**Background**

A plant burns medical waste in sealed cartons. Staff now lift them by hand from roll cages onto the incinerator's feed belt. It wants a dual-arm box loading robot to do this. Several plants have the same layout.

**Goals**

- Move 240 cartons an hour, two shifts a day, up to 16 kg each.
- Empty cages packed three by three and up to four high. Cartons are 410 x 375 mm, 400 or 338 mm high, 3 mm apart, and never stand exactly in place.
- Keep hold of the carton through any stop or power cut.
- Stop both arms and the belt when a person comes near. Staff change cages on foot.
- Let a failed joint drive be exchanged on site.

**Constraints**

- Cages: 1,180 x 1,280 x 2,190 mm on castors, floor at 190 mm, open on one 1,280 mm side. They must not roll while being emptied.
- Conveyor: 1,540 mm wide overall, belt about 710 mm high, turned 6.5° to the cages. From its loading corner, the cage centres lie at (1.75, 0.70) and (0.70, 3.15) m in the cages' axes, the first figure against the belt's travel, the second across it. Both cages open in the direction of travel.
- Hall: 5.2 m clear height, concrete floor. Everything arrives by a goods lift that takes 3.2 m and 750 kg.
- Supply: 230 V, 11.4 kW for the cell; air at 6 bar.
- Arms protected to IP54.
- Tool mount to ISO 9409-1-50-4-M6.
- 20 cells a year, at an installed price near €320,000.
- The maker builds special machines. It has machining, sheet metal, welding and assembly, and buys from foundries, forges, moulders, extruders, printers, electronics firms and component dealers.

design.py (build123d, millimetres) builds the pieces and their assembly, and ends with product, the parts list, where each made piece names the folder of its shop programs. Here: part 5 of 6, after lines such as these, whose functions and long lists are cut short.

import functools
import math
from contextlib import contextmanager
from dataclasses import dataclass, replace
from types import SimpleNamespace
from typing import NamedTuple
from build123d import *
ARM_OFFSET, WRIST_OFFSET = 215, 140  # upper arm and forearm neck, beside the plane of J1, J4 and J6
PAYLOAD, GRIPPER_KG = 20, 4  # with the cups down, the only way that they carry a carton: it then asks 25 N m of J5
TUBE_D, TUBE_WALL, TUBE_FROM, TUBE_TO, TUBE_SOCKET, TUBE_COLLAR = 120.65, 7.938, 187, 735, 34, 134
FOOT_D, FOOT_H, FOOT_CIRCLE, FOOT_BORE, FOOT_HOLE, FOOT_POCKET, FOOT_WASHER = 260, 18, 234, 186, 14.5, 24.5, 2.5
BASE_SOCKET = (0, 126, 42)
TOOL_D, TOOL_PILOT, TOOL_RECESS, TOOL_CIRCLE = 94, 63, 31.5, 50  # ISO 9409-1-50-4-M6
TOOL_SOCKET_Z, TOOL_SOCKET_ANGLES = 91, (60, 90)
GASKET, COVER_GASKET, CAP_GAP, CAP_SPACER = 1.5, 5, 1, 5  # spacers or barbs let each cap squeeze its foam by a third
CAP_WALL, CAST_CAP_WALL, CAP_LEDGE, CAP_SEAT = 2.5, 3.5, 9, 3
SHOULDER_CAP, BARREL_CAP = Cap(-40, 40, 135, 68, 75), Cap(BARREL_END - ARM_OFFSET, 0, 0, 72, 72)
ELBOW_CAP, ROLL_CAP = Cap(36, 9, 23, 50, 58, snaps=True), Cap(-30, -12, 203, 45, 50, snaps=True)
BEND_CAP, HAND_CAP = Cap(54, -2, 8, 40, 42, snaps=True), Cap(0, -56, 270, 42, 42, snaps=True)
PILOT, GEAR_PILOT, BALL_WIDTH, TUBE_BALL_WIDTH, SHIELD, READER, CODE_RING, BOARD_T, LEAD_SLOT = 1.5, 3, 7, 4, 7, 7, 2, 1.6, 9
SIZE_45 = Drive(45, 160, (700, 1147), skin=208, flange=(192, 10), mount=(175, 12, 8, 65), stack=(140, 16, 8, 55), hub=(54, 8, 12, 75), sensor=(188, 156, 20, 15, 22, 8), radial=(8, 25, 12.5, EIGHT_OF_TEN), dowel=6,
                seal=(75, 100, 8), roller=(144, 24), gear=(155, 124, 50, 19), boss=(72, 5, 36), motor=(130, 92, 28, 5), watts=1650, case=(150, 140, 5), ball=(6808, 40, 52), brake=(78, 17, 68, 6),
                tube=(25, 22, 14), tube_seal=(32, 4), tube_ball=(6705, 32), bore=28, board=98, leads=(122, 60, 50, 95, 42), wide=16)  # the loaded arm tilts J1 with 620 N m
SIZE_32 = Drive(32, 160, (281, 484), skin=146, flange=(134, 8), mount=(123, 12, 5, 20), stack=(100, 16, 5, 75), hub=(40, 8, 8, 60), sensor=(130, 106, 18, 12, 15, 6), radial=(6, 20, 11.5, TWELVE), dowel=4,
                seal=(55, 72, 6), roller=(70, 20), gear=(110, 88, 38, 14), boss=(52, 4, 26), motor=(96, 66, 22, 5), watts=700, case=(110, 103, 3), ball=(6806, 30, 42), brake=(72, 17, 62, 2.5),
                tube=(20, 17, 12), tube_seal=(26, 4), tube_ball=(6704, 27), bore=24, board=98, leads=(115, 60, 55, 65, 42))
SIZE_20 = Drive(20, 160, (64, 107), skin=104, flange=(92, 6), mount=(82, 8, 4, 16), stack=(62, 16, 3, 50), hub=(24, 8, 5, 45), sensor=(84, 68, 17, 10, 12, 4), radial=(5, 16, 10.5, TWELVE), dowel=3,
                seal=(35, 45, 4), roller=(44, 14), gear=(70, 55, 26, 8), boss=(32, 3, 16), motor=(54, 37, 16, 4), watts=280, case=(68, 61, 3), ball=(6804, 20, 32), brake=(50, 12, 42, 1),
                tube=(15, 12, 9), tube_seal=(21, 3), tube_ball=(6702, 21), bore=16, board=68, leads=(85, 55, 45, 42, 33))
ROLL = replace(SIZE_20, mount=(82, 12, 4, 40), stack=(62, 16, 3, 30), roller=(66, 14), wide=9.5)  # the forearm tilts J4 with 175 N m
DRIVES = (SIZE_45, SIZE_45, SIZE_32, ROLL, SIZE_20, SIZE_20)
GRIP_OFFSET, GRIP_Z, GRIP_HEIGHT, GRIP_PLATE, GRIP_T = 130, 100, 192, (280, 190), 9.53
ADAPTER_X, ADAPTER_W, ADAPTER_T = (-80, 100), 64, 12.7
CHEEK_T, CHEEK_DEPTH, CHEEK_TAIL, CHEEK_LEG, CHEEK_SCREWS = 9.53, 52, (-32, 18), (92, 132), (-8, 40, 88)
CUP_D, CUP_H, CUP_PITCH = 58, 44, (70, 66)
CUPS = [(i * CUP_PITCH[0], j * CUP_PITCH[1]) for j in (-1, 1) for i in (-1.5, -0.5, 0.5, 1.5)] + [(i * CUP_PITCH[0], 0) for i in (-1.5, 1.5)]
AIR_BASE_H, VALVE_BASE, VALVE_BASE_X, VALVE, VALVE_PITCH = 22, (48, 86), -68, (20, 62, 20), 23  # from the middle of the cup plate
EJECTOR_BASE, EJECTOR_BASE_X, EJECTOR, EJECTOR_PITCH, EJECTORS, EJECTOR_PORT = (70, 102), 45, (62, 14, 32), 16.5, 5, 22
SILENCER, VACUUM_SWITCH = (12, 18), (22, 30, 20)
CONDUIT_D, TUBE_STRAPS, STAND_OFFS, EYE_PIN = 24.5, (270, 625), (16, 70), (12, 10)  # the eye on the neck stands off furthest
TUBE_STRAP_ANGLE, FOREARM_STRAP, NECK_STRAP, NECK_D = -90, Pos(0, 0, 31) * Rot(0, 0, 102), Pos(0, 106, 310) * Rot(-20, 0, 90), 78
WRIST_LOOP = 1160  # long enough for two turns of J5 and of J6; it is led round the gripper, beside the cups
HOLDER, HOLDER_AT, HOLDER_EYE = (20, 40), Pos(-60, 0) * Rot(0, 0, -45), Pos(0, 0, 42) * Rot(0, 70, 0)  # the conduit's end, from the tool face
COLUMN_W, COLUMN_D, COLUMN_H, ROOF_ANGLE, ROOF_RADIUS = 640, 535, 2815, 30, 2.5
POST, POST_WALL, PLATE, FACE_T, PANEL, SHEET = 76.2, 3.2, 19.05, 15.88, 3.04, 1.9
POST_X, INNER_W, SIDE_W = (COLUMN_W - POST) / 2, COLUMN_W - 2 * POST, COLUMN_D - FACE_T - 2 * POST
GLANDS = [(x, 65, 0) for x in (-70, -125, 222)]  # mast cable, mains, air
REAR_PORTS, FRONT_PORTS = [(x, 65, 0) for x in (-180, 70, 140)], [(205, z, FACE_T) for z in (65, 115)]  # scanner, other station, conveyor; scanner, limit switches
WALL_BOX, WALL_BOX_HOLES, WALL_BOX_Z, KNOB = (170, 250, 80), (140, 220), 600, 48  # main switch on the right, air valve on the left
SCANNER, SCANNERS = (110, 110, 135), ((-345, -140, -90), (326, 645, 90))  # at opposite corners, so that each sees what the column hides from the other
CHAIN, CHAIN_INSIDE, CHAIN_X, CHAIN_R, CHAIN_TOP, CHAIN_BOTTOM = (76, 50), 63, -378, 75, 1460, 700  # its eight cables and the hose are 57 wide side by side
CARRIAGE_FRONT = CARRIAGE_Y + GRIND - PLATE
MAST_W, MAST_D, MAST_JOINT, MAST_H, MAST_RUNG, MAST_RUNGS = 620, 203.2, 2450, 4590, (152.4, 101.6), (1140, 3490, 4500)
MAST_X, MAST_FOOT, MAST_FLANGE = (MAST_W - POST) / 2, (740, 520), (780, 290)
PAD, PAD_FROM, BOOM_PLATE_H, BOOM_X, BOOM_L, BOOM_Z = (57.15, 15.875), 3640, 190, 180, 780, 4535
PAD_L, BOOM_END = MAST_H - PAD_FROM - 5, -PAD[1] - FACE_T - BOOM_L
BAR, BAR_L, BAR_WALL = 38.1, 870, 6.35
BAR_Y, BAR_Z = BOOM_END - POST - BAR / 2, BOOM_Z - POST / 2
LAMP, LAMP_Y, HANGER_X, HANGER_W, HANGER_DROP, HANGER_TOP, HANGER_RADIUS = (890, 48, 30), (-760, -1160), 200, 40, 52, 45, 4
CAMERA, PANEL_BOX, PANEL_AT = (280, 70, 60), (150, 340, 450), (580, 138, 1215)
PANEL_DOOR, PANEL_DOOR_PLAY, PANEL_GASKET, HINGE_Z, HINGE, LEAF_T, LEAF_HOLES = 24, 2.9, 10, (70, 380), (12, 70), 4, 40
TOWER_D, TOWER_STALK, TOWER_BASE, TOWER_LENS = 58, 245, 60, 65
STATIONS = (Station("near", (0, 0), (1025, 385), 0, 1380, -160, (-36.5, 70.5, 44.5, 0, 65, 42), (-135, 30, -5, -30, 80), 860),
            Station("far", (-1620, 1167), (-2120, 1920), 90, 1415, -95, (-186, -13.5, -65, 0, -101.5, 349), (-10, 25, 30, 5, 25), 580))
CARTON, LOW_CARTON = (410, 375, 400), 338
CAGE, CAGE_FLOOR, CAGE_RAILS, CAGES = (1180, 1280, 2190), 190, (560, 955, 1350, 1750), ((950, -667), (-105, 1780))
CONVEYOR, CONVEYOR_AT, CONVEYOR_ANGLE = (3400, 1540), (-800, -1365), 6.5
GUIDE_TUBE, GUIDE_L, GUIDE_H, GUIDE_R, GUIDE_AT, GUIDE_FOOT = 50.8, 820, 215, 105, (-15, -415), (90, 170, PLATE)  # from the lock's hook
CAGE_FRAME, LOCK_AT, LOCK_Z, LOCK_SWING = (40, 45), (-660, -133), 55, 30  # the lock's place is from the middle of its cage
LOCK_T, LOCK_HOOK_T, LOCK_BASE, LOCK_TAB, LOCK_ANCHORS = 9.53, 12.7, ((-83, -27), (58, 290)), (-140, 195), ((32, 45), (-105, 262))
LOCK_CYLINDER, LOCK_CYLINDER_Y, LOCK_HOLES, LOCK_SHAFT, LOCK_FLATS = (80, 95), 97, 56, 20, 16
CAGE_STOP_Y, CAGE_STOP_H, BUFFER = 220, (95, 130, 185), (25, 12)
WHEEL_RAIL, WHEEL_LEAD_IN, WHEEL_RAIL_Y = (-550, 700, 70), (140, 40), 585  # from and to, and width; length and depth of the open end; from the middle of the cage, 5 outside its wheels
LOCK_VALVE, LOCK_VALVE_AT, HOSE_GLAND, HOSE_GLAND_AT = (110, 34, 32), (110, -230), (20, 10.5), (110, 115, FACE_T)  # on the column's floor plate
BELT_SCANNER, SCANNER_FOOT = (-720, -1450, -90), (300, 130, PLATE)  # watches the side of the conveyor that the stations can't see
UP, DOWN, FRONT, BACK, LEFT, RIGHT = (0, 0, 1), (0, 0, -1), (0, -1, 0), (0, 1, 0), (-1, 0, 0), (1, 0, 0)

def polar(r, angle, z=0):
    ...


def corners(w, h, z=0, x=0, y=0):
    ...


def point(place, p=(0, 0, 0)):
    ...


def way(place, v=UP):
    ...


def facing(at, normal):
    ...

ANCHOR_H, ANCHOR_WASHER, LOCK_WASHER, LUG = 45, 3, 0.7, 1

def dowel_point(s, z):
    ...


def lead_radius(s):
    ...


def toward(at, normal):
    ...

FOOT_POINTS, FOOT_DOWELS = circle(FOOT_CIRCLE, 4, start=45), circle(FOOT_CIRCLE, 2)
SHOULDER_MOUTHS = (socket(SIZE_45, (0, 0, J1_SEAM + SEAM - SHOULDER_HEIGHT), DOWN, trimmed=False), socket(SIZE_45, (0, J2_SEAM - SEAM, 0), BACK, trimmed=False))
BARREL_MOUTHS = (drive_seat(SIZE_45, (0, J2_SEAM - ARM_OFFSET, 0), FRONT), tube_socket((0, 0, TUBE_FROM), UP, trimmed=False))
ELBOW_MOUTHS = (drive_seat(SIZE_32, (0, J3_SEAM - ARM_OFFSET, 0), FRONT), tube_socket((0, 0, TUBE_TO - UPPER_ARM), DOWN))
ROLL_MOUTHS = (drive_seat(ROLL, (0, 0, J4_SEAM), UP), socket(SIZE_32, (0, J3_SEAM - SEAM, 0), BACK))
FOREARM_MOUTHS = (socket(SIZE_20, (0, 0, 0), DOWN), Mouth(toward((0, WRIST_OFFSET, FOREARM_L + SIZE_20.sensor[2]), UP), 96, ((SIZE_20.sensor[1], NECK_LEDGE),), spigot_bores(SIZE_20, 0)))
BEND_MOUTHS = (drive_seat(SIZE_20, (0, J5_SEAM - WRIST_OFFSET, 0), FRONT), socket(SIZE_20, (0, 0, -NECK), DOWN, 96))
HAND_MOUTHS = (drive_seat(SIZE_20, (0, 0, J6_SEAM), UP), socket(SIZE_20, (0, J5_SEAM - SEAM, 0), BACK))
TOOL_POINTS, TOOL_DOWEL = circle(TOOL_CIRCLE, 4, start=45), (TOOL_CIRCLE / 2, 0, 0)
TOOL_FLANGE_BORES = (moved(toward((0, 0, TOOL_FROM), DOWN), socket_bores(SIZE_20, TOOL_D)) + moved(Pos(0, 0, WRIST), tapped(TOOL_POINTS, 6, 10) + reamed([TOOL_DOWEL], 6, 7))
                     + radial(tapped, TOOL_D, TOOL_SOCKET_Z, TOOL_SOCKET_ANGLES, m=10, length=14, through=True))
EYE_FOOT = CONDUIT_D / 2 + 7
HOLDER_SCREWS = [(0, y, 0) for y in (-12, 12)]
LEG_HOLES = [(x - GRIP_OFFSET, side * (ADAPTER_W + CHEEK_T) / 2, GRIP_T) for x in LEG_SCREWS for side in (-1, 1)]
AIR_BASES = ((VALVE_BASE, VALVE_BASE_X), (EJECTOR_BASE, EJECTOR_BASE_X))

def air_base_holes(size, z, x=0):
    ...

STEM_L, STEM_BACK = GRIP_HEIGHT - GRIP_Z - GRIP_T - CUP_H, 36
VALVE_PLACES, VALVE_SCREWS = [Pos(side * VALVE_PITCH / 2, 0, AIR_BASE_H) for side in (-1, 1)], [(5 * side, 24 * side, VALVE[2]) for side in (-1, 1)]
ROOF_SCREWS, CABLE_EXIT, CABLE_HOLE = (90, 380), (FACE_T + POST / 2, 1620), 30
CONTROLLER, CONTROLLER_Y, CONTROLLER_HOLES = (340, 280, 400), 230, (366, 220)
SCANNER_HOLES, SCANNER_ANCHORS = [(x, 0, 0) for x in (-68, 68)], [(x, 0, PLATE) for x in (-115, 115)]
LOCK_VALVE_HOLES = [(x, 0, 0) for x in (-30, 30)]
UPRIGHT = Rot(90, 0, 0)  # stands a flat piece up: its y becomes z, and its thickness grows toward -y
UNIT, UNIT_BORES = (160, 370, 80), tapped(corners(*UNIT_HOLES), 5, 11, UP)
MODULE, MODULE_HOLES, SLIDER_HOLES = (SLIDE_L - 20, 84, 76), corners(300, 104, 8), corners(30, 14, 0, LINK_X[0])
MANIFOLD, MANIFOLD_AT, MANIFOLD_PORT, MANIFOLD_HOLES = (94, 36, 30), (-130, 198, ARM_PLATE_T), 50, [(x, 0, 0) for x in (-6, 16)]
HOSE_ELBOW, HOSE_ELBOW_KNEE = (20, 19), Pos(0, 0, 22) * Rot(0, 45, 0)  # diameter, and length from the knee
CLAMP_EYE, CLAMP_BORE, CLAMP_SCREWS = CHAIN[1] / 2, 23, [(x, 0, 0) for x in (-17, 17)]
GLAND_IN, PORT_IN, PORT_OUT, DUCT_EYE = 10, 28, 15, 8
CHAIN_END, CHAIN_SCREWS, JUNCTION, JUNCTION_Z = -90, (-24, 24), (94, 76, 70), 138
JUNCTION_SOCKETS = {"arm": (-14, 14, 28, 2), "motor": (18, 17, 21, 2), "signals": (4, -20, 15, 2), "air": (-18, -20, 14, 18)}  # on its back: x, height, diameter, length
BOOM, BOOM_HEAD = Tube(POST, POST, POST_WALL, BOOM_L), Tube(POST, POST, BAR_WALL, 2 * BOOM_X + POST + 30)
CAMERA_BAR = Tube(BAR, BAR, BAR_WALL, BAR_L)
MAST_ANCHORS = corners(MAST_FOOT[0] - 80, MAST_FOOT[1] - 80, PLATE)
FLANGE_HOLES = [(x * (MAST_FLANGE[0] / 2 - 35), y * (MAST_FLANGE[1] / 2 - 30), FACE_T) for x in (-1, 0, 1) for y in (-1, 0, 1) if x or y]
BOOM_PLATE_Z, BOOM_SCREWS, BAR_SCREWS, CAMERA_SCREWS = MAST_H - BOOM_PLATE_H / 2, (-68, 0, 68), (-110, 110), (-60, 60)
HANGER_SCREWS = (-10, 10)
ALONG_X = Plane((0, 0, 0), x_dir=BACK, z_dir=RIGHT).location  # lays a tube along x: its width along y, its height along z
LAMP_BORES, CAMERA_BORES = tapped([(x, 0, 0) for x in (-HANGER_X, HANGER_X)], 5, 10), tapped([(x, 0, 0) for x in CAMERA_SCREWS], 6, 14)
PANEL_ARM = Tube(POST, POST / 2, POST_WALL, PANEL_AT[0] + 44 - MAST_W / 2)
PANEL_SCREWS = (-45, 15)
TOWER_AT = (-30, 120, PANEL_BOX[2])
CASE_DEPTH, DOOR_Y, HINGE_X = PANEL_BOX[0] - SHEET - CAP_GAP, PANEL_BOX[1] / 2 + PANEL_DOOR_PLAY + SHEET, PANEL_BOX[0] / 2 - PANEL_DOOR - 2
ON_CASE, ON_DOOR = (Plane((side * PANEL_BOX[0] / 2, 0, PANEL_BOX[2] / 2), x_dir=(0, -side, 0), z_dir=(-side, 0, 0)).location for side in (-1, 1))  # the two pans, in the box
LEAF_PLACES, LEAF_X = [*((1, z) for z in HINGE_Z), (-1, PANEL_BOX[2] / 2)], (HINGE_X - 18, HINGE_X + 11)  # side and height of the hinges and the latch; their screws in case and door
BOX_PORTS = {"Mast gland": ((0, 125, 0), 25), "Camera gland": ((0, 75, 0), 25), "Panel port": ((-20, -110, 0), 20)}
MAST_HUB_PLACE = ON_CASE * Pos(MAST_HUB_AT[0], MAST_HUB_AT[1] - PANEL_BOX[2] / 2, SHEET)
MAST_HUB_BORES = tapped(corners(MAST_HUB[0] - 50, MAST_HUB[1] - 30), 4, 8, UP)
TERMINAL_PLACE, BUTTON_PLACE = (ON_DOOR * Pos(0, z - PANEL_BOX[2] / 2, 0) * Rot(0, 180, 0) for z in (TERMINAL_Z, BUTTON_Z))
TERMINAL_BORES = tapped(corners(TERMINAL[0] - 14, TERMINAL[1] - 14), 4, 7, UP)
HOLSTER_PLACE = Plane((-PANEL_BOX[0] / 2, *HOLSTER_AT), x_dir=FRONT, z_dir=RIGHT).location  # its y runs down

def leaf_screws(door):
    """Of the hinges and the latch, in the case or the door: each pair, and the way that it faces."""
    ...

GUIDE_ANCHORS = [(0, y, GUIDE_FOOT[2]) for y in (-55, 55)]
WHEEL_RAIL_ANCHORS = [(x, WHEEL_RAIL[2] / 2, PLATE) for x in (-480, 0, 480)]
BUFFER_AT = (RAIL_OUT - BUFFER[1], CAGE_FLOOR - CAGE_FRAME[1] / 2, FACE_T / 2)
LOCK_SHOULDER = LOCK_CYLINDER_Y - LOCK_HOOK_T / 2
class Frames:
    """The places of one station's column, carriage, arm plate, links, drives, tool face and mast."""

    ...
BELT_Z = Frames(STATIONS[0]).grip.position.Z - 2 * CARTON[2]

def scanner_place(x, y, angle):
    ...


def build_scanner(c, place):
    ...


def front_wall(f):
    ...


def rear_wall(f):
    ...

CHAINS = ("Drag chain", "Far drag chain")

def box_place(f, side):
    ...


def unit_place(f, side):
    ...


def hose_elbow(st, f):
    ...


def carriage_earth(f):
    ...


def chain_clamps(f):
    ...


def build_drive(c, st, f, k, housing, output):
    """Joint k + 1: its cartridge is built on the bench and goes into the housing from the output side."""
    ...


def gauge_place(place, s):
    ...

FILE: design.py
def build_arm(c, st, f):
    """From the base outward, on the bench; then the whole arm is set on its plate."""
    base, shoulder, upper, elbow, forearm, wrist, hand = (f"{st.name} {link}" for link in LINKS)

    def link(piece, place, mouth, body, s, length=None):
        name = c.put(piece, place, body, -way(mouth.place), 40)
        c.screw_ring(place * mouth.place, mouth.bores, s.radial[0], length or s.radial[1], body)
        return name

    with c.group(f"{st.name} arm"):
        c.put("Arm base", f.links[0], base)
        c.put("Base socket", f.links[0] * facing(BASE_SOCKET, BACK), base)
        drives = [build_drive(c, st, f, 0, base, shoulder)]
        link("Shoulder", f.shoulder, SHOULDER_MOUTHS[0], shoulder, SIZE_45)
        with c.group(f"{st.name} barrel", way(f.links[2], BACK), 40):
            c.put("Barrel", f.housings[1], upper)
            drives.append(build_drive(c, st, f, 1, upper, shoulder))
        c.screw_ring(f.shoulder * SHOULDER_MOUTHS[1].place, SHOULDER_MOUTHS[1].bores, *SIZE_45.radial[:2], shoulder)
        tube = c.put("Arm tube", f.housings[1] * Pos(0, 0, TUBE_FROM - TUBE_SOCKET), upper, on=[c.last("Barrel")], by="glue")
        c.screw_ring(f.housings[1] * BARREL_MOUTHS[1].place, BARREL_MOUTHS[1].bores, 6, 16, upper)
        c.joins.append([link("Elbow", f.housings[2], ELBOW_MOUTHS[1], upper, SIZE_32, 16), tube, "glue"])
        drives.append(build_drive(c, st, f, 2, upper, elbow))
        link("Roll housing", f.housings[3], ROLL_MOUTHS[1], elbow, SIZE_32)
        drives.append(build_drive(c, st, f, 3, elbow, forearm))
        crank = link("Forearm", f.forearm, FOREARM_MOUTHS[0], forearm, SIZE_20)
        c.dowel(3, 8, f.forearm * FOREARM_MOUTHS[1].place * Pos(dowel_point(SIZE_20, -4)), forearm, crank, diamond=True)
        link("Bend housing", f.housings[4], BEND_MOUTHS[1], forearm, SIZE_20)
        drives.append(build_drive(c, st, f, 4, forearm, wrist))
        link("Hand housing", f.housings[5], HAND_MOUTHS[1], wrist, SIZE_20)
        drives.append(build_drive(c, st, f, 5, wrist, hand))
        with c.group(f"{st.name} tool flange", way(f.tool), 40):
            flange = c.put("Tool flange", f.links[6], hand)
            for place in tool_sockets(f):
                c.put("Tool socket", place, hand, travel=20)
        c.screw_ring(f.links[6], TOOL_FLANGE_BORES, SIZE_20.radial[0], 12, hand, "zinc steel")
        caps = (("Shoulder", f.shoulder, SHOULDER_CAP, shoulder), ("Barrel", f.housings[1], BARREL_CAP, upper), ("Elbow", f.housings[2], ELBOW_CAP, upper),
                ("Roll housing", f.housings[3], ROLL_CAP, elbow), ("Bend housing", f.housings[4], BEND_CAP, forearm), ("Hand housing", f.housings[5], HAND_CAP, wrist))
        for casting, place, cap, body in caps:
            name, rim = casting.split()[0], place * cap.plane.location
            c.put(f"{name} gasket", rim, body, travel=45, on=[c.last(casting)], by="glue")
            if cap.snaps:
                c.put(f"{name} cap", rim, body, travel=45, on=[c.last(casting)], by="snap")
            else:
                c.step([c.copy("Cap spacer", rim * Pos(p), body) for p in cap.screws], way(rim), 45)
                c.put(f"{name} cap", rim * Pos(0, 0, CAP_GAP), body, travel=45)
                c.screws("Button", 3, 8, rim * Pos(0, 0, CAP_GAP + CAP_SEAT), cap.screws, body)
        trims = (("Elbow", f.housings[2], ELBOW_MOUTHS[1], upper), ("Roll housing", f.housings[3], ROLL_MOUTHS[1], elbow), ("Forearm", f.forearm, FOREARM_MOUTHS[0], forearm),
                 ("Bend housing", f.housings[4], BEND_MOUTHS[1], forearm), ("Hand housing", f.housings[5], HAND_MOUTHS[1], wrist))
        for casting, place, mouth, body in trims:  # on transfer tape, so that they peel off for service
            c.put(f"{casting.split()[0]} trim", place * mouth.place, body, on=[c.last(casting)], by="glue", in_place="wound")
    for p in FOOT_POINTS:
        past_the_shoulder = [Vector(UP) * 110, way(f.plate, (p[0], 0, 0)), way(f.plate, FRONT) * 500]
        c.put("Foot washer", f.links[0] * Pos(0, 0, FOOT_H) * Pos(p), base, path=past_the_shoulder)
        c.screws("Cap", 12, 40, f.links[0] * Pos(0, 0, FOOT_H + FOOT_WASHER), [p], base, path=past_the_shoulder)
    for name, place, eye in straps(st, f):
        body, round_link = (upper, "Arm tube") if name == "Tube" else (forearm, "Forearm")
        clip = c.put(f"{name} clip", place, body, RIGHT, 30)
        c.put(f"{name} band", place, body, on=[c.last(round_link), clip], by="tie", in_place="tied")
        c.put("Clip eye", eye, body, RIGHT, 20, on=[clip], by="press")
    c.tools.append({"on": flange, "at": f.grip.position, "payload_kg": PAYLOAD - GRIPPER_KG})  # the arm's 20 kg include the gripper
    return drives, flange


HOUSINGS = ("Arm base", "Barrel", "Elbow", "Roll housing", "Bend housing", "Hand housing")
ROLL_PIECES = {"Front flange": "Roll flange", "Roller outer ring": "Roll outer ring", "Roller inner ring": "Roll inner ring", "Gear case": "Roll case"}
LINKS = ("base", "shoulder", "upper arm", "elbow", "forearm", "wrist", "hand")


def straps(st, f):
    """The four clips of the conduit: the name, the clip's place and its eye's."""
    clips = [("Tube", f.housings[1] * Pos(0, 0, z) * Rot(0, 0, TUBE_STRAP_ANGLE), TUBE_D / 2 + STAND_OFFS[0]) for z in TUBE_STRAPS]
    clips += [("Forearm", f.forearm * FOREARM_STRAP, SIZE_20.skin / 2 + STAND_OFFS[0]), ("Neck", f.forearm * NECK_STRAP, NECK_D / 2 + STAND_OFFS[1])]
    return [(name, place, place * Pos(top + EYE_FOOT, 0) * Rot(turn, 0, 0)) for (name, place, top), turn in zip(clips, st.swivels[1:])]


def tool_sockets(f):
    return [f.links[6] * facing(polar(TOOL_D / 2, a, TOOL_SOCKET_Z), polar(1, a)) for a in TOOL_SOCKET_ANGLES]


def build_gripper(c, st, f, flange):
    hand = f"{st.name} hand"
    c.dowel(6, 16, f.tool * Pos(*TOOL_DOWEL[:2], -7), hand, flange)
    with c.group(f"{st.name} adapter", way(f.tool), 20):
        adapter = c.put("Gripper adapter", f.tool, hand)
        c.put("Pilot plug", f.tool, hand, DOWN, 20, on=[adapter], by="press")
        c.put("Conduit holder", f.tool * HOLDER_AT * Pos(0, 0, ADAPTER_T), hand)
        c.screws("Cap", 5, 25, f.tool * HOLDER_AT, HOLDER_SCREWS, hand, DOWN)
    c.screws("Cap", 6, 20, f.tool * Pos(0, 0, ADAPTER_T), TOOL_POINTS, hand)
    stems, (valves, bank) = [], air_places(f)
    with c.group(f"{st.name} cup plate", way(f.tool), 60):
        c.put("Cup plate", f.cups, hand)
        for x, y in CUPS:
            stems.append(c.put("Cup stem", f.cups * Pos(x, y, GRIP_T), hand))
            c.put("Stem nut", f.cups * facing((x, y, 0), DOWN), hand, travel=30)
            c.put("Suction cup", f.cups * Pos(x, y, GRIP_T + STEM_L), hand, travel=20, on=stems[-1:], by="press")
        c.put("Valve base", valves, hand)
        for place in VALVE_PLACES:
            c.put("Solenoid valve", valves * place, hand)
            c.screws("Cap", 3, 30, valves * place, VALVE_SCREWS, hand)
        slices = [bank * Pos(0, y, AIR_BASE_H) for y in ejector_rows()]
        c.step([c.copy("Ejector base", bank, hand), *(c.copy("Ejector", place, hand) for place in slices), c.copy("Vacuum switch", bank * Pos(0, 0, AIR_BASE_H + EJECTOR[2] - 5), hand),
                *(c.copy("Silencer", place * facing((EJECTOR[0] / 2, 0, 12), RIGHT), hand) for place in slices)], way(bank), 60)
        for place, (size, _) in zip((valves, bank), AIR_BASES):
            c.screws("Cap", 4, 30, place, air_base_holes(size, AIR_BASE_H), hand)
        for y in (-ADAPTER_W / 2, ADAPTER_W / 2 + CHEEK_T):
            c.put("Gripper cheek", f.tool * Pos(0, y, 0) * UPRIGHT, hand, FRONT)
        c.screws("Cap", 5, 20, f.cups, LEG_HOLES, hand)
    for side in (-1, 1):
        c.screws("Cap", 5, 20, f.tool, [(x, side * (ADAPTER_W / 2 + CHEEK_T), ADAPTER_T / 2) for x in CHEEK_SCREWS], hand, (0, side, 0))
    return stems


def air_places(f):
    """The valve block and the ejector bank stand on the back of the cup plate."""
    return [f.cups * Pos(x, 0, 0) * Rot(180, 0, 0) for _, x in AIR_BASES]


def ejector_rows():
    return [(k - (EJECTORS - 1) / 2) * EJECTOR_PITCH for k in range(EJECTORS)]


def build_mast(c, st, f):
    at = lambda *p: f.mast * Pos(*p)
    rung = lambda z, posts: c.put("Rung", at(POST - MAST_W / 2, MAST_RUNG[0] / 2 + 8, z) * ALONG_X, "frame", LEFT, 180, posts)
    foot = c.put("Mast foot", at(0, MAST_D / 2, 0), "frame")
    posts = [c.put("Lower post", at(x, MAST_D / 2, PLATE), "frame", on=[foot]) for x in (-MAST_X, MAST_X)]
    rung(MAST_RUNGS[0], posts)
    c.put("Lower flange", at(0, MAST_D / 2, MAST_JOINT - FACE_T), "frame", on=posts)
    c.put("Panel arm", at(MAST_W / 2, PANEL_AT[1], PANEL_AT[2] - POST / 4) * ALONG_X, "frame", on=posts[1:])
    c.anchor(foot, at(0, MAST_D / 2, 0), MAST_ANCHORS)
    with c.group(f"{st.name} upper mast"):
        flange = c.put("Upper flange", at(0, MAST_D / 2, MAST_JOINT), "frame")
        posts = [c.put("Upper post", at(x, MAST_D / 2, MAST_JOINT + FACE_T), "frame", on=[flange]) for x in (-MAST_X, MAST_X)]
        for z in MAST_RUNGS[1:]:
            rung(z, posts)
        for x, post in zip((-MAST_X, MAST_X), posts):
            c.put("Post cap", at(x, MAST_D / 2, MAST_H - PANEL), "frame", on=[post])
            c.put("Boom pad", at(x, -PAD[1] / 2, PAD_FROM), "frame", FRONT, on=[post])
    c.screws("Cap", 12, 35, at(0, MAST_D / 2, MAST_JOINT), FLANGE_HOLES, "frame")
    plate_at = at(0, -PAD[1], BOOM_PLATE_Z) * UPRIGHT
    with c.group(f"{st.name} boom", way(plate_at)):
        plate = c.put("Boom plate", plate_at, "frame")
        booms = [c.put("Boom", at(x, -PAD[1] - FACE_T, BOOM_Z) * UPRIGHT, "frame", on=[plate]) for x in (-BOOM_X, BOOM_X)]
        c.put("Boom head", at(-BOOM_HEAD.length / 2, BOOM_END - POST / 2, BOOM_Z) * ALONG_X, "frame", LEFT, on=booms)
    c.screws("Cap", 10, 30, plate_at, [(x, z, FACE_T) for x in (-MAST_X, MAST_X) for z in BOOM_SCREWS], "frame")
    bar = at(0, BAR_Y, BAR_Z)
    with c.group(f"{st.name} camera head", DOWN, 120):
        c.put("Camera bar", at(-BAR_L / 2, BAR_Y, BAR_Z + BAR / 2) * ALONG_X, "frame")
        c.put("Camera", bar, "frame", DOWN)
        c.screws("Cap", 6, 50, bar, [(x, 0, BAR) for x in CAMERA_SCREWS], "frame")
        for x in (-HANGER_X, HANGER_X):
            c.put("Lamp hanger", bar * Pos(x, 0, 0), "frame", DOWN)
            c.screws("Button", 5, 10, bar, [(x + dx, 0, -PANEL) for dx in HANGER_SCREWS], "frame", DOWN)
        for y in LAMP_Y:
            lamp = at(0, y, BAR_Z - HANGER_DROP - PANEL / 2)
            c.put("Light bar", lamp, "frame", DOWN)
            c.screws("Button", 5, 10, lamp * Pos(0, 0, PANEL), [b.at for b in LAMP_BORES], "frame")
    c.screws("Cap", 6, 45, bar, [(x, -BAR / 2, BAR / 2) for x in BAR_SCREWS], "frame", FRONT)
    build_operator_box(c, st, at(*PANEL_AT))
    c.plugs("Panel arm", PANEL_ARM, "frame", ends=(1,))
    c.plugs("Boom head", BOOM_HEAD, "frame")
    c.plugs("Camera bar", CAMERA_BAR, "frame")


LENSES = {"Green lens": "#1fae78 plastic", "Amber lens": "#f0b81e plastic", "Red lens": "#d0281e plastic"}


def put_pan(c, piece, box, door):
    name = c.put(piece, box * (ON_DOOR if door else ON_CASE), "frame")
    for points, out in leaf_screws(door):
        for p in points:
            c.put("Clinch nut", box * facing(Vector(p) - out * SHEET, -out), "frame", travel=10, on=[name], by="press")
    return name


def pendant_place(box):
    return box * HOLSTER_PLACE * Rot(180, 0, 0) * Pos(0, 0, SHEET + 0.5)


def build_operator_box(c, st, box):
    with c.group(f"{st.name} operator case"):
        case = put_pan(c, "Operator case", box, False)
        holster = c.put("Holster", box * HOLSTER_PLACE, "frame", DOWN, on=[case])
        for piece, (at, m), out in (*((*port, DOWN) for port in BOX_PORTS.items()), ("Signal tower", (TOWER_AT, 20), UP)):
            place, lenses = box * facing(at, out), LENSES if out is UP else ()
            c.step([c.copy(piece, place, "frame"), *(c.copy(lens, place * Pos(0, 0, TOWER_STALK + TOWER_BASE + k * TOWER_LENS), "frame") for k, lens in enumerate(lenses))], out, 40)
            c.put("Gland nut" if m == 20 else "Mast gland nut", place * facing((0, 0, -SHEET), DOWN), "frame", path=[Vector(out) * -40, way(box, RIGHT) * PANEL_BOX[0]])
        c.put("Mast hub", box * MAST_HUB_PLACE, "frame", travel=PANEL_BOX[0])
        c.screws("Button", 4, 8, box * MAST_HUB_PLACE * Pos(0, 0, -SHEET), [b.at for b in MAST_HUB_BORES], "frame", DOWN)
    c.screws("Cap", 8, 16, box, [(x, 0, -POST_WALL) for x in PANEL_SCREWS], "frame", DOWN, 60)
    for x in PANEL_SCREWS:
        c.put("Panel nut", box * Pos(x, 0, SHEET), "frame", path=[Vector(UP) * 40, way(box, RIGHT) * PANEL_BOX[0]])
    c.put("Pendant", pendant_place(box), "frame", on=[holster], by="rests", path=[Vector(UP) * 40, way(box, LEFT) * 80])

def close_operator_box(c, st, f):
    box = f.mast * Pos(*PANEL_AT)
    with c.group(f"{st.name} operator door", way(box, RIGHT), 60):
        door = put_pan(c, "Operator door", box, True)
        c.put("Door gasket", box * ON_DOOR * Pos(0, 0, SHEET), "frame", on=[door], by="glue")
        c.put("Terminal", box * TERMINAL_PLACE, "frame")
        c.screws("Button", 4, 8, box * TERMINAL_PLACE * Pos(0, 0, -SHEET), [b.at for b in TERMINAL_BORES], "frame", DOWN)
        c.step([c.copy(piece, box * BUTTON_PLACE, "frame") for piece in ("Stop button", "Stop mushroom")], way(box, RIGHT), 60)
        c.put("Stop button nut", box * BUTTON_PLACE * facing((0, 0, -SHEET), DOWN), "frame")
    for (side, z), *screws in zip(LEAF_PLACES, leaf_screws(False), leaf_screws(True)):
        place = box * toward((HINGE_X, side * DOOR_Y, z), (0, side, 0))
        c.step([c.copy(piece, place, "frame") for piece in (("Hinge case leaf", "Hinge door leaf") if side > 0 else ("Draw latch", "Latch keeper"))], way(place), 30)
        for points, out in screws:
            c.screws("Button", 4, 8, box * Pos(out * LEAF_T), points, "frame", out)


def lock_place(st):
    return Pos(*CAGES[STATIONS.index(st)]) * Pos(*LOCK_AT)


def build_cage_dock(c, st, f):
    """The lock that holds the cage while it is unloaded, its valve, the guide over it, and the rails beside the cage's wheels."""
    at, hook = lock_place(st), f"{st.name} lock hook"
    axis = at * Pos(0, LOCK_CYLINDER_Y, LOCK_Z) * UPRIGHT
    swung = axis * Rot(0, 0, -LOCK_SWING)
    with c.group(f"{st.name} cage lock"):
        base = c.put("Lock base", at, "frame")
        c.put("Lock bracket", axis, "frame", BACK, on=[base])
        c.put("Cage stop", stop := at * Pos(0, CAGE_STOP_Y + FACE_T / 2, 0) * UPRIGHT, "frame", BACK, on=[base])
        c.put("Cage buffer", stop * facing(BUFFER_AT, RIGHT), "frame")
        c.step(cylinder := [c.copy("Lock cylinder", axis, "frame"), c.copy("Lock shaft", swung, hook)], UP, 100)
        c.screws("Cap", 6, 20, axis, corners(LOCK_HOLES, LOCK_HOLES, LOCK_T), "frame")
        c.put("Lock hook", swung * Pos(0, 0, LOCK_SHOULDER), hook)
        c.put("Lock washer", axis * Pos(0, 0, LOCK_SHOULDER + LOCK_HOOK_T), hook)
        c.screws("Cap", 8, 16, axis, [(0, 0, LOCK_SHOULDER + LOCK_HOOK_T + 2)], hook)
    c.anchor(base, at, [(*p, LOCK_T) for p in LOCK_ANCHORS], CAGE_STOP_H[-1])
    c.joints.append({"name": f"{st.name} lock", "type": "hinge", "on": "frame", "moves": hook, "at": axis.position, "axis": BACK, "range": (-LOCK_SWING, 0)})
    c.drives.append({"joint": f"{st.name} lock", "by": cylinder, "rated": 20, "peak": 20, "speed": 90})
    places = [at * Pos(GUIDE_AT[0], GUIDE_AT[1] + y, 0) for y in (0, GUIDE_L)]
    c.step(feet := [c.copy("Guide foot", place, "frame") for place in places], UP, 30)
    c.put("Cage guide", places[0] * Pos(0, 0, GUIDE_FOOT[2]), "frame", on=feet)
    for foot, place in zip(feet, places):
        c.anchor(foot, place, GUIDE_ANCHORS)
    cage = Pos(*CAGES[STATIONS.index(st)])
    for side in (-1, 1):
        kerb = c.put("Wheel rail", cage * Pos(0, side * WHEEL_RAIL_Y, PLATE * (side < 0)) * Rot(90 - 90 * side, 0, 0), "frame", (0, 0, side))
        c.anchor(kerb, cage, [(x, side * (WHEEL_RAIL_Y + y), z) for x, y, z in WHEEL_RAIL_ANCHORS])
    c.put("Lock valve", valve := f.column * Pos(*LOCK_VALVE_AT, PLATE), "frame")
    c.screws("Cap", 6, 45, valve * Pos(0, 0, LOCK_VALVE[2]), LOCK_VALVE_HOLES, "frame")
    c.put("Hose gland", front_wall(f) * Pos(HOSE_GLAND_AT), "frame")


def build_plant(c):
    """The conveyor's scanner, and the conveyor, cages and cartons that the cell works on."""
    place = scanner_place(*BELT_SCANNER) * Pos(0, 0, -PLATE)
    c.anchor(c.put("Scanner foot", place, "frame"), place, SCANNER_ANCHORS)
    build_scanner(c, scanner_place(*BELT_SCANNER))

    def stack(place, count, under, path, low=False):
        piece, height = ("Low carton", LOW_CARTON) if low else ("Carton", CARTON[2])
        for k in range(count):
            under = c.put(piece, place * Pos(0, 0, k * height), "frame", on=[under], by="rests", path=path)

    belt = Pos(*CONVEYOR_AT) * Rot(0, 0, CONVEYOR_ANGLE)
    c.mounted.append(conveyor := c.put("Conveyor", belt, "frame", FRONT))
    for x, y, angle, count, low in BELT_STACKS:
        stack(belt * Pos(x, y, BELT_Z) * Rot(0, 0, angle), count, conveyor, [Vector(UP) * 140, way(belt, FRONT) * 1600], low)
    for st, (x, y), counts in zip(STATIONS, CAGES, CAGE_STACKS):
        with c.group(f"{st.name} cage", path=[Vector(UP) * CAGE_FRAME[1], Vector(RIGHT) * 1500]):
            c.mounted.append(cage := c.put("Roll cage", Pos(x, y), "frame"))  # it only stands on its braked castors
            for k, count in enumerate(counts):
                stack(Pos(x + (k % 3 - 1) * (CARTON[1] + 3), y + (k // 3 - 1) * (CARTON[0] + 3), CAGE_FLOOR) * Rot(0, 0, 90), count, cage, [Vector(UP) * CAGE[2]])


BELT_STACKS = ((-1820, 1212, 0, 1, True), (-1400, 1210, 0, 3, True), (-940, 845, 0, 1, False), (-495, 840, 0, 1, False), (-1440, 830, 0, 2, True), (-1900, 780, -12, 3, True))
CAGE_STACKS = ((2, 1, 2, 2, 2, 2, 2, 2, 2), (0, 4, 4))


# ================================================================ wiring, the same in both stations
# Rails
#   230 V, 25 A       mains cord > main switch > residual current breaker > breakers for the arm controller (16 A), the servo drive (10 A)
#                     and the safety controller (2 A)
#   PE                earth bar of the mains box > the column's stud, and on 4 mm2 of its own through the drag chain > junction box > the carriage's stud
#   48 V, 62.5 A      arm controller > drag chain > junction box > base socket > the boards of J1, J2 and J3 in turn, on four wires a pole.
#                     J2 and J3 raise the rated load at full speed with 41 A; with J1, the wrist and acceleration the arm takes 58 A.
#                     A cycle's r.m.s. stays under 30 A, and the bus breaker guards the wires: 30 A without end, 60 A for 3 s
#   48 V, 10 A        fuse on J3's board > the boards of J4, J5 and J6, on three wires a pole
#   24 V, 4 A         arm controller, along the same bus, and on in a stop: the boards' processors, and 1.5 A for each tool socket;
#                     two of its outputs > the coils of the cage lock's valve
#   STO, 24 V, 2 A    the arm controller's safe output, along the same bus: gate drivers and brakes, lifted in turn and held with 0.1 A each
#   24 V, 6 A         safety controller > scanners, limit switches, and on 2.5 mm2 the hub in the operator box > fuses > terminal, pendant,
#                     signal tower, camera and light bars
# Loads
#   J1 to J6          motor on J3, brake on J4, both encoders on J5 and the torque sensor on J6 of the joint's own drive board
#   lift              motor, brake and encoder on the servo drive's first axis, by one hybrid cable
#   cross slide       on its second axis, through the drag chain and the junction box: the motor and its PE by one cable, and brake, encoder
#                     and limit switches by another
#   camera, terminal  and the pendant, on the hub's Ethernet switch, which has a Cat6 cable of its own to the vision controller
#   gripper           valve block and vacuum switch on the CAN bus, by the tool cable; air at 6 bar from the service unit, through chain and
#                     conduit > suction and blow-off valves > ejector bank > cups
#   cage lock         air from the service unit > 5/2 valve, which keeps its place without current > both sides of the swivel cylinder
#   CAN               one twisted pair, with 120 ohms in the arm controller and on J6's board
#   stops             button and scanners, on two channels each, to the safety controller. The cell link joins both safety controllers, and one
#                     of them the conveyor, so any button or scanner stops all three. Each brakes its axes, then opens the arm's contactors,
#                     the STO line and the servo drive's STO inputs: all brakes fall in without a processor, and the vacuum stays on
#   zone              over the same link, one arm at a time gets leave for the belt; each controller watches its own arm's position.
#                     The link's inputs are isolated, and each returns by the 0 V core of the machine that sends
POWER_PINS = {d: ["+48V"] * count + ["GND"] * count for d, count in ((SIZE_45.board, 4), (SIZE_20.board, 3))}
SIGNAL_PINS, SOCKET_PINS = ["+24V", "CANH", "STO", "CANL"], ["+48V", "+48V", "GND", "GND", "+24V", "CANH", "STO", "CANL"]
BRAKE_PINS, GAUGE_PINS, ENCODER_PINS = ["STO", "BRAKE"], ["+3V3", "GND", "TQA", "TQB"], ["+3V3", "GND", "SCK", "MISO", "CS1", "CS2"]
BUS_COLOURS = {"+48V": "red", "GND": "black", "+24V": "orange", "STO": "violet", "CANH": "yellow", "CANL": "green"}
COLOURS = ["red", "black", "white", "blue", "yellow", "green"]
BUS_AMPS, STO_AMPS, TOOL_AMPS = ((30, 3.3), (28, 3.25), (20, 3.2), (9, 3.15), (8, 3.1), (5, 3.05)), 0.7, 1.5  # 48 V and 24 V, into J1 to J6
BUS_WIRES = ("AWG16", "AWG18", "AWG18", "AWG22", "AWG22", "AWG22")
MOTOR_WIRES = {45: ("AWG12", 16), 32: ("AWG16", 7), 20: ("AWG20", 5.5)}  # size and amps; the two large motors have two wires a phase, for 32 and 14 A
LINK_PAIRS, LINK_DATA = ("STOP1", "STOP2", "ZONE1", "ZONE2", "0V"), ("DATA+", "DATA-")  # out and in, crossed between two machines; one twisted pair of half-duplex RS-485
LINK_PINS = [f"{net} {sense}" for net in LINK_PAIRS for sense in ("out", "in")] + list(LINK_DATA)
SLIDE_MOTOR = (("U", "black"), ("V", "brown"), ("W", "grey"), ("PE", "green-yellow"))
SLIDE_PINS = ("BRAKE+", "BRAKE-", "ENC+5V", "ENC0V", "ENC DATA+", "ENC DATA-", "+24V", "0V", "LIMIT1", "LIMIT2")
BUTTON_PINS = ("TEST1", "BUTTON1", "TEST2", "BUTTON2")  # each channel of the stop button on its own pair
MAINS = (("L", "brown"), ("N", "blue"), ("PE", "green-yellow"))


def motor_pins(d):
    return list("UVW" if d == SIZE_20.board else "UVWUVW")


def end(on, by, frame, at=(0, 0, 0), out=UP, **words):
    return {"on": on, "by": by, "at": point(frame, at), "out": way(frame, out), **words}


def hold(by, frame, at=(0, 0, 0), along=UP):
    return {"by": by, "at": point(frame, at), "along": way(frame, along)}


def led(frame, *points):
    return [point(frame, p) for p in points]


def cable(kind, d, start="a", to="b", **words):
    return {"kind": kind, "d": d, "from": start, "to": to, **words}


def cores(nets, amps):
    return [[net, str(k), str(k), colour, amps.get(net, 0)] for k, (net, colour) in enumerate(nets, 1)]


def supply(amps):
    return cores((("+24V", "brown"), ("0V", "blue")), {"+24V": amps, "0V": amps})


def pairs(nets, amps={}):
    """Cores twisted two by two, in the order of their pins."""
    colours = [name for colour in ("brown", "blue", "orange", "grey", "red", "violet") for name in (colour, "white")]
    return cores(zip(nets, colours), dict.fromkeys(nets, 0.05) | amps)


def bus_wire(net, start, to, size, amps):
    return [net, start, to, f"{size} PTFE flex torsion {'twisted pair ' * ('CAN' in net)}{BUS_COLOURS[net.split('>')[-1]]}", amps]


def bus_amps(k):
    power, logic = BUS_AMPS[k]
    return {"+48V": power, "GND": power + logic + STO_AMPS, "+24V": logic, "STO": STO_AMPS, "CANH": 0.05, "CANL": 0.05}


def bus_wires(k):
    """The wires that feed joint k + 1. Several thin ones share each pole, since these bear 400 degrees of twist each way in a cable tube."""
    pins, amps, wires = POWER_PINS[DRIVES[k].board], bus_amps(k), []
    for pin, net in enumerate(pins, 1):
        fused = "FUSED>" * (DRIVES[k] is ROLL and net == "+48V")
        wires.append(bus_wire(fused + net, f"a.{pin if k else (pin + 1) // 2}", f"b.{pin}", BUS_WIRES[k], round(amps[net] / pins.count(net), 2)))
    return wires + [bus_wire(net, f"out.{pin}" if k else f"a.{SOCKET_PINS.index(net) + 1}", f"in.{pin}", "AWG26" if "CAN" in net else "AWG22", amps[net]) for pin, net in enumerate(SIGNAL_PINS, 1)]


def tool_wires(socket, ground):
    starts = {"+24V": "out.1", "CANH": "out.2", "GND": f"a.{ground}", "CANL": "out.4"}
    return [bus_wire(net, start, f"{socket}.{pin}", *(("AWG26", 0.05) if "CAN" in net else ("AWG24", TOOL_AMPS))) for pin, (net, start) in enumerate(starts.items(), 1)]


def wire_drive(c, d):
    """The leads of motor, brake and encoders pass the notches in the board's edge."""
    s, at = d.size, lambda r, angle, z: point(d.place, polar(r, angle, z))
    notch, small, pitch = s.board / 2 - 1, s is SIZE_20, 2.6 if s is SIZE_45 else 2
    turns = s.stack_z - s.motor[2] - s.motor[3]
    phases = {str(k + 1): point(d.place, ((k // 3 - 0.5) * pitch - lead_radius(s), (k % 3 - 1) * pitch, turns)) for k in range(len(motor_pins(s.board)))}
    leads = (("motor", "J3", motor_pins(s.board), *MOTOR_WIRES[s.size], end(d.stator, "lead", d.place, (-lead_radius(s), 0, turns), DOWN, pins=phases), 180, 26 if small else 34),
             ("brake", "J4", BRAKE_PINS, "AWG26", 0.35, end(d.brake, "lead", d.place, polar(s.brake[0] / 2, 300, s.encoder_z + 6), polar(1, 300), pitch=1), 300, 14),
             ("encoders", "J5", ENCODER_PINS, "AWG30", 0.1, end(d.reader, "lead", d.place, polar(s.brake[0] / 2, 60, s.encoder_z - 2), polar(1, 60), pitch=0.8), 60, 12))
    for (name, ref, nets, size, amps, start, angle, over), length in zip(leads, s.leads):
        c.harness(f"{d.joint} {name}", d.grommet, start, {"board": d.board, "ref": ref, "fitted_in_place": ref == "J3"}, [["a", length, at(notch, angle, s.board_z + 4), at(notch, angle, s.board_z - 6), at(notch - 4, angle, s.board_z - over), "b"]],
                  wires=[[net, f"a.{k + 1}", f"b.{k + 1}", f"{size} PTFE {COLOURS[k % 3 if ref == 'J3' else k]}", amps] for k, net in enumerate(nets)])


def wire_link(c, name, after, a, b, run, branches, wires, tubes, forks={}, braid_from=None, **ends):
    """A length of the bus. In each cable tube that it passes, the torque sensor's wires join it."""
    holds, runs = dict(forks), [run]
    if braid_from:
        start, stop = ([str(v) for v in run].index(name) for name in (braid_from, "fork"))
        runs = [run[:start + 1], {"via": run[start:stop + 1], "cover": "braid"}, run[stop:]]
    for k, d in enumerate(tubes):
        s = d.size
        ends |= {f"gauge{k}": end(d.gauge, "JST SH 4", gauge_place(d.output, s), (2, 0, 2.5), UP, row=way(d.output, BACK), after=d.bush), f"torque{k}": {"board": d.board, "ref": "J6"}}
        holds |= {f"grommet{k}": hold(d.grommet, d.place, (0, 0, s.board_z - BOARD_T / 2)), f"bush{k}": hold(d.bush, d.output, (0, 0, s.web_z - 2))}
        runs += [[f"gauge{k}", s.leads[3], point(d.output, (-s.hub[0] / 2, 0, s.web_z + s.hub[2] + 8)), f"bush{k}"], [f"grommet{k}", s.leads[4], point(d.place, (7, 0, s.board_z - 16)), f"torque{k}"]]
        wires = wires + [[net, f"gauge{k}.{pin + 1}", f"torque{k}.{pin + 1}", f"AWG30 PTFE {COLOURS[pin]}", 0.02] for pin, net in enumerate(GAUGE_PINS)]
    c.harness(name, after, a, b, runs + branches, ends, holds=holds, wires=wires)


def wire_arm(c, st, f, drives):
    for d in drives:
        wire_drive(c, d)
    plug = lambda k, ref: {"board": drives[k].board, "ref": ref, "keyed": "in and out are in parallel and may change places; every other header is of another family"}
    twist = [d.size.web_z - d.size.board_z - 1 + slack for d, slack in zip(drives, (4, 0.5, 4, 4, 4, 4))]
    socket = end(c.last("Base socket"), "solder", f.links[0] * facing(BASE_SOCKET, BACK), (0, 0, -30), DOWN, pitch=2.2, row=way(f.links[0], RIGHT))
    past_board = point(f.housings[4], (0, 56, -32))
    links = (([145], [["a", 150, "in"]], []),
             ([60, "grommet0", twist[0], "bush0", 180, "bush1", twist[1], "grommet1", 60], [["out", 64, "grommet0"], ["grommet1", 64, "in"]], drives[:2]),
             ([42, "meet", 840, *led(f.housings[1], (0, 80, 64), (0, 45, 85), (0, 0, 200)), point(f.housings[2], (0, 0, -140)), "fork", 82], [["out", 48, "meet"], ["fork", 68, "in"]], []),
             ([48, "grommet0", twist[2], "bush0", 95, "fork", 44], [["out", 60, "grommet0"], ["fork", 42, "in"]], drives[2:3]),
             ([36, "grommet0", twist[3], "bush0", 535, *led(f.forearm, (0, 0, 70), (0, 90, 280), (0, WRIST_OFFSET, 420)), "fork", 68, past_board], [["out", 40, "grommet0"], ["fork", 70, past_board, "in"]], drives[3:4]),
             ([36, "grommet0", twist[4], "bush0", 102, *led(f.housings[5], (0, 42, -22), (0, 40, -42), (0, 38, -58)), "fork", 56], [["out", 38, "grommet0"], ["fork", 56, "in"]], drives[4:5]))
    fork = lambda k, at, along: {"at": point(f.housings[k], at), "along": way(f.housings[k], along).normalized()}
    forks = ({}, {}, {"meet": fork(1, (8, 120, 54), (0, -1, 1)), "fork": fork(2, (-8, 40, -57), (0, 2, 1))}, {"fork": fork(3, (2, -8, 28), (0, -1, 2))},
             {"fork": fork(4, (0, 22, -48), (0, 2, 1))}, {"fork": fork(5, (0, 28, -84), (0, -1, -1))})
    for k, (run, branches, tubes) in enumerate(links):
        source, signals = (plug(k - 1, "J9" if DRIVES[k] is ROLL else "J2"), {"out": plug(k - 1, "J8")}) if k else (socket, {})
        wire_link(c, f"{st.name} bus to J{k + 1}", f"@{st.name} barrel" if k == 1 else drives[k].bush, source, plug(k, "J1"), ["a", *run, "b"], branches, bus_wires(k), tubes, forks[k], {2: "meet", 4: "bush0"}.get(k),
                  **signals, **{"in": plug(k, "J7")})
    spare, socket = (end(c.last("Tool socket", 1 - k), "solder", place, (0, 0, -14), DOWN, pitch=1.6) for k, place in enumerate(tool_sockets(f)))
    wire_link(c, f"{st.name} bus to the tool", drives[5].bush, plug(5, "J2"), socket, ["a", 36, "grommet0", twist[5], "bush0", 75, point(f.links[6], (14, -4, TOOL_SOCKET_Z + 4)), "b"],
              [["out", 40, "grommet0"], ["bush0", 75, point(f.links[6], (-6, -12, TOOL_SOCKET_Z + 4)), "spare"]], tool_wires("b", 4) + tool_wires("spare", 5), drives[5:], spare=spare, out=plug(5, "J8"))


# To the cups on one side of the gripper and on its middle line: the cup, its ejector and port, and the hose's length and way.
CUP_HOSES = (((1.5, 0), 0, 1, [84]), ((1.5, 1), 1, 1, [100]), ((0.5, 1), 2, 1, [86]), ((-0.5, 1), 2, -1, [135, (-4, 52, 88)]),
             ((-1.5, 1), 1, -1, [210, (10, 44, 94), (-50, 56, 82)]), ((-1.5, 0), 0, -1, [175, (-5, 0, 84), (-60, 0, 70)]))


def wire_gripper(c, st, f, stems):
    """The valves feed the ejector bank, and a hose runs from there to each cup."""
    (valves, bank), back = air_places(f), f.cups * Rot(180, 0, 0)
    block, after = c.last("Valve base"), c.last("Gripper cheek")
    for (i, j), row, port_side, (length, *points) in CUP_HOSES:
        for side in (-1, 1)[:1 + j]:
            k = CUPS.index((i * CUP_PITCH[0], -side * j * CUP_PITCH[1]))
            a = end(c.last("Ejector", EJECTORS // 2 - side * row), "fitting", bank, (port_side * EJECTOR_PORT, side * row * EJECTOR_PITCH, AIR_BASE_H + EJECTOR[2]))
            c.harness(f"{st.name} cup {k + 1}", after, a, end(stems[k], "fitting", f.cups, (*CUPS[k], GRIP_T - STEM_BACK), DOWN),
                      [["a", length, *led(back, *((x, side * y, z) for x, y, z in points)), "b"]], cables=[cable("blue PU hose 4x2.5", 4)])
    for name, y in (("suction", -14), ("blow-off", 14)):
        c.harness(f"{st.name} {name}", after, end(block, "fitting", valves, (VALVE_BASE[0] / 2, y, AIR_BASE_H / 2), RIGHT),
                  end(c.last("Ejector base"), "fitting", bank, (-EJECTOR_BASE[0] / 2, y, AIR_BASE_H / 2), LEFT), [["a", 54, "b"]], cables=[cable("blue PU hose 6x4", 6)])
    socket = lambda by, side: end(block, by, valves, (0, side * VALVE_BASE[1] / 2, AIR_BASE_H / 2), (0, side, 0), exit=way(valves))
    c.harness(f"{st.name} vacuum switch", after, end(c.last("Vacuum switch"), "lead", c.places["Vacuum switch"][-1], (0, 0, VACUUM_SWITCH[2])), socket("M8 4", 1),
              [["a", 200, *led(back, (35, 30, 100), (-20, 50, 66)), "b"]], cables=[cable("4x0.14 cable", 3.5, amps=0.05)])
    c.harness(f"{st.name} tool cable", f"@{st.name} cup plate", end(c.last("Tool socket"), "M8 8", tool_sockets(f)[-1], (0, 0, 8), exit=way(f.tool)), socket("M8 8", -1),
              [["a", 135, "b"]], cables=[cable("4x0.25 screened cable", 4.5, amps=0.3)])


def lay_conduit(c, st, f):
    """The air hose runs outside the arm in a corrugated conduit, with a loop over each pair of joints."""
    holds = {name: hold(c.last("Clip eye", 3 - k), eye) for k, (name, (*_, eye)) in enumerate(zip(("tube0", "tube1", "forearm", "neck"), straps(st, f)))}
    holds["gripper"] = hold(c.last("Conduit holder"), f.tool * HOLDER_AT * HOLDER_EYE)
    a = end(c.last("Hose elbow"), "fitting", hose_elbow(st, f) * HOSE_ELBOW_KNEE, (0, 0, HOSE_ELBOW[1]))
    b = end(c.last("Valve base"), "fitting", air_places(f)[0], (-VALVE_BASE[0] / 2, CUP_PITCH[1] / 2, AIR_BASE_H - 7), LEFT, after=c.last("Gripper cheek"))
    run = ["a", *(v for stretch, name in zip(CONDUIT_RUNS[st.name], holds) for v in (*stretch, name))]
    c.harness(f"{st.name} conduit", f"@{st.name} cup plate", a, b, [{"via": run, "cover": "conduit 18"}, ["gripper", 116, "b"]], holds=holds, cables=[cable("PU hose 8x6", 8)])


# From hold to hold: the length of the conduit, and the way that the fitter leads it.
# Each loop is cut for the whole range of its two joints, longer than the loading cycle needs
CONDUIT_RUNS = {"near": ([1360, (-650, -490, 1550), (-800, -710, 1350), (-720, -900, 1310), (-580, -880, 1360), (-380, -710, 1550)], [363],
                         [1110, (-720, -610, 1910), (-850, -510, 1820), (-1110, -610, 1850), (-1230, -720, 1960)], [340, (-1340, -760, 2030)],
                         [WRIST_LOOP, (-1430, -760, 1730), (-1350, -390, 1750), (-1270, -250, 1750), (-1320, -420, 1620)]),
                "far": ([1320, (-990, 690, 1810), (-910, 610, 2020), (-1120, 710, 2240), (-1350, 830, 2290), (-1400, 940, 2180)], [364],
                        [1170, (-900, 1090, 2660), (-620, 1190, 2690), (-710, 1060, 2760), (-1000, 780, 2810)], [305, (-910, 500, 2740)],
                        [WRIST_LOOP, (-1140, 120, 2860), (-1100, 460, 2740), (-680, 810, 2700), (-360, 620, 2650)])}


def on_wall(frame, at, normal, along=UP):
    return frame * Plane(at, x_dir=Vector(along).cross(Vector(normal)), z_dir=normal).location


def ties(c, on, frame, points, normal, along=UP, bundle=12, **words):
    """Tie mounts stuck on one face of a copy, and a hold on each."""
    places = [on_wall(frame, p, normal, along) for p in points]
    mounts = [c.put("Tie mount", place, "frame", travel=10, on=[on], by="glue", **words) for place in places]
    return {mount: {"tie": mount, "at": point(place, (0, 0, 7 + bundle / 2)), "along": way(place, BACK)} for mount, place in zip(mounts, places)}


def between(holds):
    """The stretch of a run from the first of these holds to the last."""
    first, *rest = holds
    return [first, *(v for a, b in zip(holds, rest) for v in (round((holds[a]["at"] - holds[b]["at"]).length) + 1, b))]


def post_ties(c, f):
    """Inside the cabinet, on its four posts."""
    def up(post, side, y, heights, bundle):
        return ties(c, c.last(post, side < 0), f.column, [(side * INNER_W / 2, y, z) for z in heights], (-side, 0, 0), UP, bundle,
                    path=[way(f.column, (-side * 100, 0, 0)), way(f.column, BACK) * (COLUMN_D + 100 - y)])
    front, rear = CABLE_EXIT[0], COLUMN_D - POST + 25
    return SimpleNamespace(below=up("Front post", -1, front, (750, 1080, 1400), CLAMP_BORE), above=up("Front post", -1, front, (1830,), 12), mast=up("Front post", 1, front, (1830, 1470, 1110, 750), 18),
                           drive=up("Rear post", -1, rear, (800, 1150, 1500, 1850), 8), safety=up("Rear post", 1, rear, (800, 1150, 1500, 1850), 18))


def controller_socket(c, f, by, x, y, **words):
    return end(c.last("Arm controller"), by, f.column, (x, CONTROLLER_Y + y, PLATE + CONTROLLER[2]), **words)


def unit_socket(c, f, side, by, y, out=FRONT, row=50, **words):
    """Under the servo drive or the safety controller, or on top of it."""
    return end(c.last("Servo drive" if side < 0 else "Safety controller"), by, unit_place(f, side), (-side * y, out[1] * UNIT[1] / 2, row), out, **words)


def box_port(c, f, side, by, at, out):
    """On the air unit or the mains box: x toward the rear, y upward, z from the side sheet."""
    mirrored = lambda v: (-side * v[0], *v[1:])
    return end(c.last("Air unit" if side < 0 else "Mains box"), by, box_place(f, side), mirrored(at), mirrored(out))


PORTS = ("front scanner", "limits", "rear scanner", "link", "conveyor")
SENSOR_CABLE, LINK_CABLE = ("8x0.25 screened cable", 6), ("12x0.25 screened twisted pair cable", 7.9)


def port(st, name, inside=False):
    """One side of a feed-through in the face plate or the rear sheet; each station has one more, in its operator box."""
    k, f = PORTS.index(name), Frames(st)
    place = [*(front_wall(f) * Pos(p) for p in FRONT_PORTS), *(rear_wall(f) * Pos(p) for p in REAR_PORTS)][k]
    return end(f"Panel port-{STATIONS.index(st) * (len(PORTS) + 1) + k + 1}", "M12 12", place, *(((0, 0, -PORT_IN), DOWN) if inside else ((0, 0, PORT_OUT), UP)), keyed=BY_COLOUR)


BY_COLOUR = "by coloured rings; a wrong plug leaves the stop circuit open"


def scanner_socket(copy, place, side):
    return end(copy, "M12 8" if side < 0 else "M12 12", place, (22 * side, SCANNER[1] / 2, GLANDS[0][1] - PLATE), BACK)


def wire_carriage(c, st, f, posts):
    """Arm cable, slide cables and air: from the cabinet through the drag chain to angled plugs on the junction box, and on from there. The earth wire goes with them, by the leading contact of the M23 plug and the box's earth terminal, to the carriage's stud."""
    box, at = c.last("Junction box"), f.carriage * Pos(CHAIN_X, CARRIAGE_FRONT - PANEL - JUNCTION[2] / 2, JUNCTION_Z)
    air = ("blue PU hose 8x6", 8)
    motor = functools.partial(cable, "4x0.75 screened servo chain cable 600 V", 6.9, cores=cores(SLIDE_MOTOR, dict.fromkeys("UVW", 2.8)))
    signals = functools.partial(cable, "10x0.25 screened twisted pair chain cable", 7.3, cores=pairs(SLIDE_PINS, dict.fromkeys(SLIDE_PINS[:4], 0.3)))
    arm = [[net, str(pin), str(pin), BUS_COLOURS[net], bus_amps(0)[net] / SOCKET_PINS.count(net)] for pin, net in enumerate(SOCKET_PINS, 1)]
    arm = [*(cable("1x4 chain cable", 5.7, cores=[core]) for core in arm[:4]), cable("4x0.5 screened twisted pair chain cable", 6.3, cores=arm[4:])]

    def behind(name, by):
        x, z, _, length = JUNCTION_SOCKETS[name]
        return end(box, by, at, (x, JUNCTION[2] / 2 + length, z), BACK, exit=DOWN)

    ends = {"drive": unit_socket(c, f, -1, "M17", -50, keyed="by its insert"), "feedback": unit_socket(c, f, -1, "M12 12", -50, row=20), "motor": behind("motor", "M17"), "signals": behind("signals", "M12 12"),
            "valve": box_port(c, f, -1, "fitting", (-WALL_BOX[0] / 2, -80, 60), LEFT), "air": behind("air", "fitting"), "earth bar": box_port(c, f, 1, "ferrule", (-30, 40, WALL_BOX[2]), UP)}
    holds = {"entry": hold(c.last("Post grommet", 1), f.column, (-INNER_W / 2, *CABLE_EXIT), LEFT), "exit": hold(c.last("Post grommet"), f.column, (-COLUMN_W / 2, *CABLE_EXIT), LEFT),
             **{name: hold(c.last("Chain clamp", 1 - k), chain_clamps(f)[k], (0, 0, CLAMP_EYE), BACK) for k, name in enumerate(("fixed", "moving"))}, **posts.below, **posts.above, **posts.earth}
    lowest = next(iter(posts.below))
    runs = [{"via": ["a", 380, *between(posts.below), 300, "entry"], "cover": "ties"}, ["entry", 77, "exit", 190, "fixed"],
            {"via": ["fixed", 1495, "moving"], "chain": True, "in": c.last(CHAINS[STATIONS.index(st)])},
            ["drive", 380, *posts.above, 290, "entry"], ["feedback", 385, *posts.above], ["valve", 290, lowest], ["earth bar", 345, *posts.earth, 540, point(f.column, (-110, 190, 560)), lowest],
            ["moving", 190, "b"], ["moving", 197, "motor"], ["moving", 162, "signals"], ["moving", 171, "air"]]
    c.harness(f"{st.name} chain", f"@{st.name} chain cover", controller_socket(c, f, "M23", -150, 0, keyed="by its insert", fitted_in_place=True), behind("arm", "M23"), runs, ends, holds=holds,
              cables=[*arm, motor("drive", "motor"), signals("feedback", "signals"), cable("1x4 chain cable", 5.7, "earth bar", "b", cores=[["PE", "1", str(len(SOCKET_PINS) + 1), "green-yellow", 0]]), cable(*air, "valve", "air")])
    c.harness(f"{st.name} air supply", c.last("Mains box"), end(c.last("Air inlet"), "fitting", rear_wall(f), (*GLANDS[2][:2], -GLAND_IN), DOWN), box_port(c, f, -1, "fitting", (50, -WALL_BOX[1] / 2, 50), FRONT),
              [["a", 500, "b"]], cables=[cable(*air)])
    after = f"@{st.name} arm"
    c.harness(f"{st.name} arm cable", after, end(box, "mould", at, (JUNCTION[0] / 2, -14, 20), RIGHT), end(c.last("Base socket"), "M23", f.links[0] * facing(BASE_SOCKET, BACK), (0, 0, 18)),
              [{"via": ["a", 665, *led(f.carriage, (-120, -130, 110), (0, -190, 110)), "b"], "cover": "braid"}], cables=arm)
    for name, line, high, low in (("motor", motor(), 20, 24), ("signals", signals(), 8, 36)):
        c.harness(f"{st.name} slide {name}", after, end(box, "mould", at, (30, -JUNCTION[2] / 2, high), FRONT), end(c.last("Slide module"), "lead", f.slide, (MODULE[0] / 2 - 125, 90, low), LEFT),
                  [["a", 810, *led(f.carriage, (-335, -260, 70 + high), (-318, -420 + high, 20), (-220, -450 + high, 8)), "b"]], cables=[line])
    c.harness(f"{st.name} carriage earth", after, end(box, "mould", at, (0, 15, -JUNCTION[1] / 2), DOWN), end(c.last("Earth stud"), "ring M6", carriage_earth(f), (0, 0, LOCK_WASHER), LEFT, row=way(carriage_earth(f))),
              [["a", 105, "b"]], wires=[["PE", "a.1", "b.1", "4 mm2 green-yellow"]])
    c.harness(f"{st.name} slide hose", after, end(box, "fitting", at, (8, -JUNCTION[2] / 2, 20), FRONT), end(c.last("Air manifold"), "fitting", f.plate * Pos(MANIFOLD_AT), (-MANIFOLD_PORT, MANIFOLD[1] / 2, 15), BACK),
              [["a", 490, *led(f.carriage, (-350, -220, 60), (-330, -200, 20)), "b"]], cables=[cable(*air)])
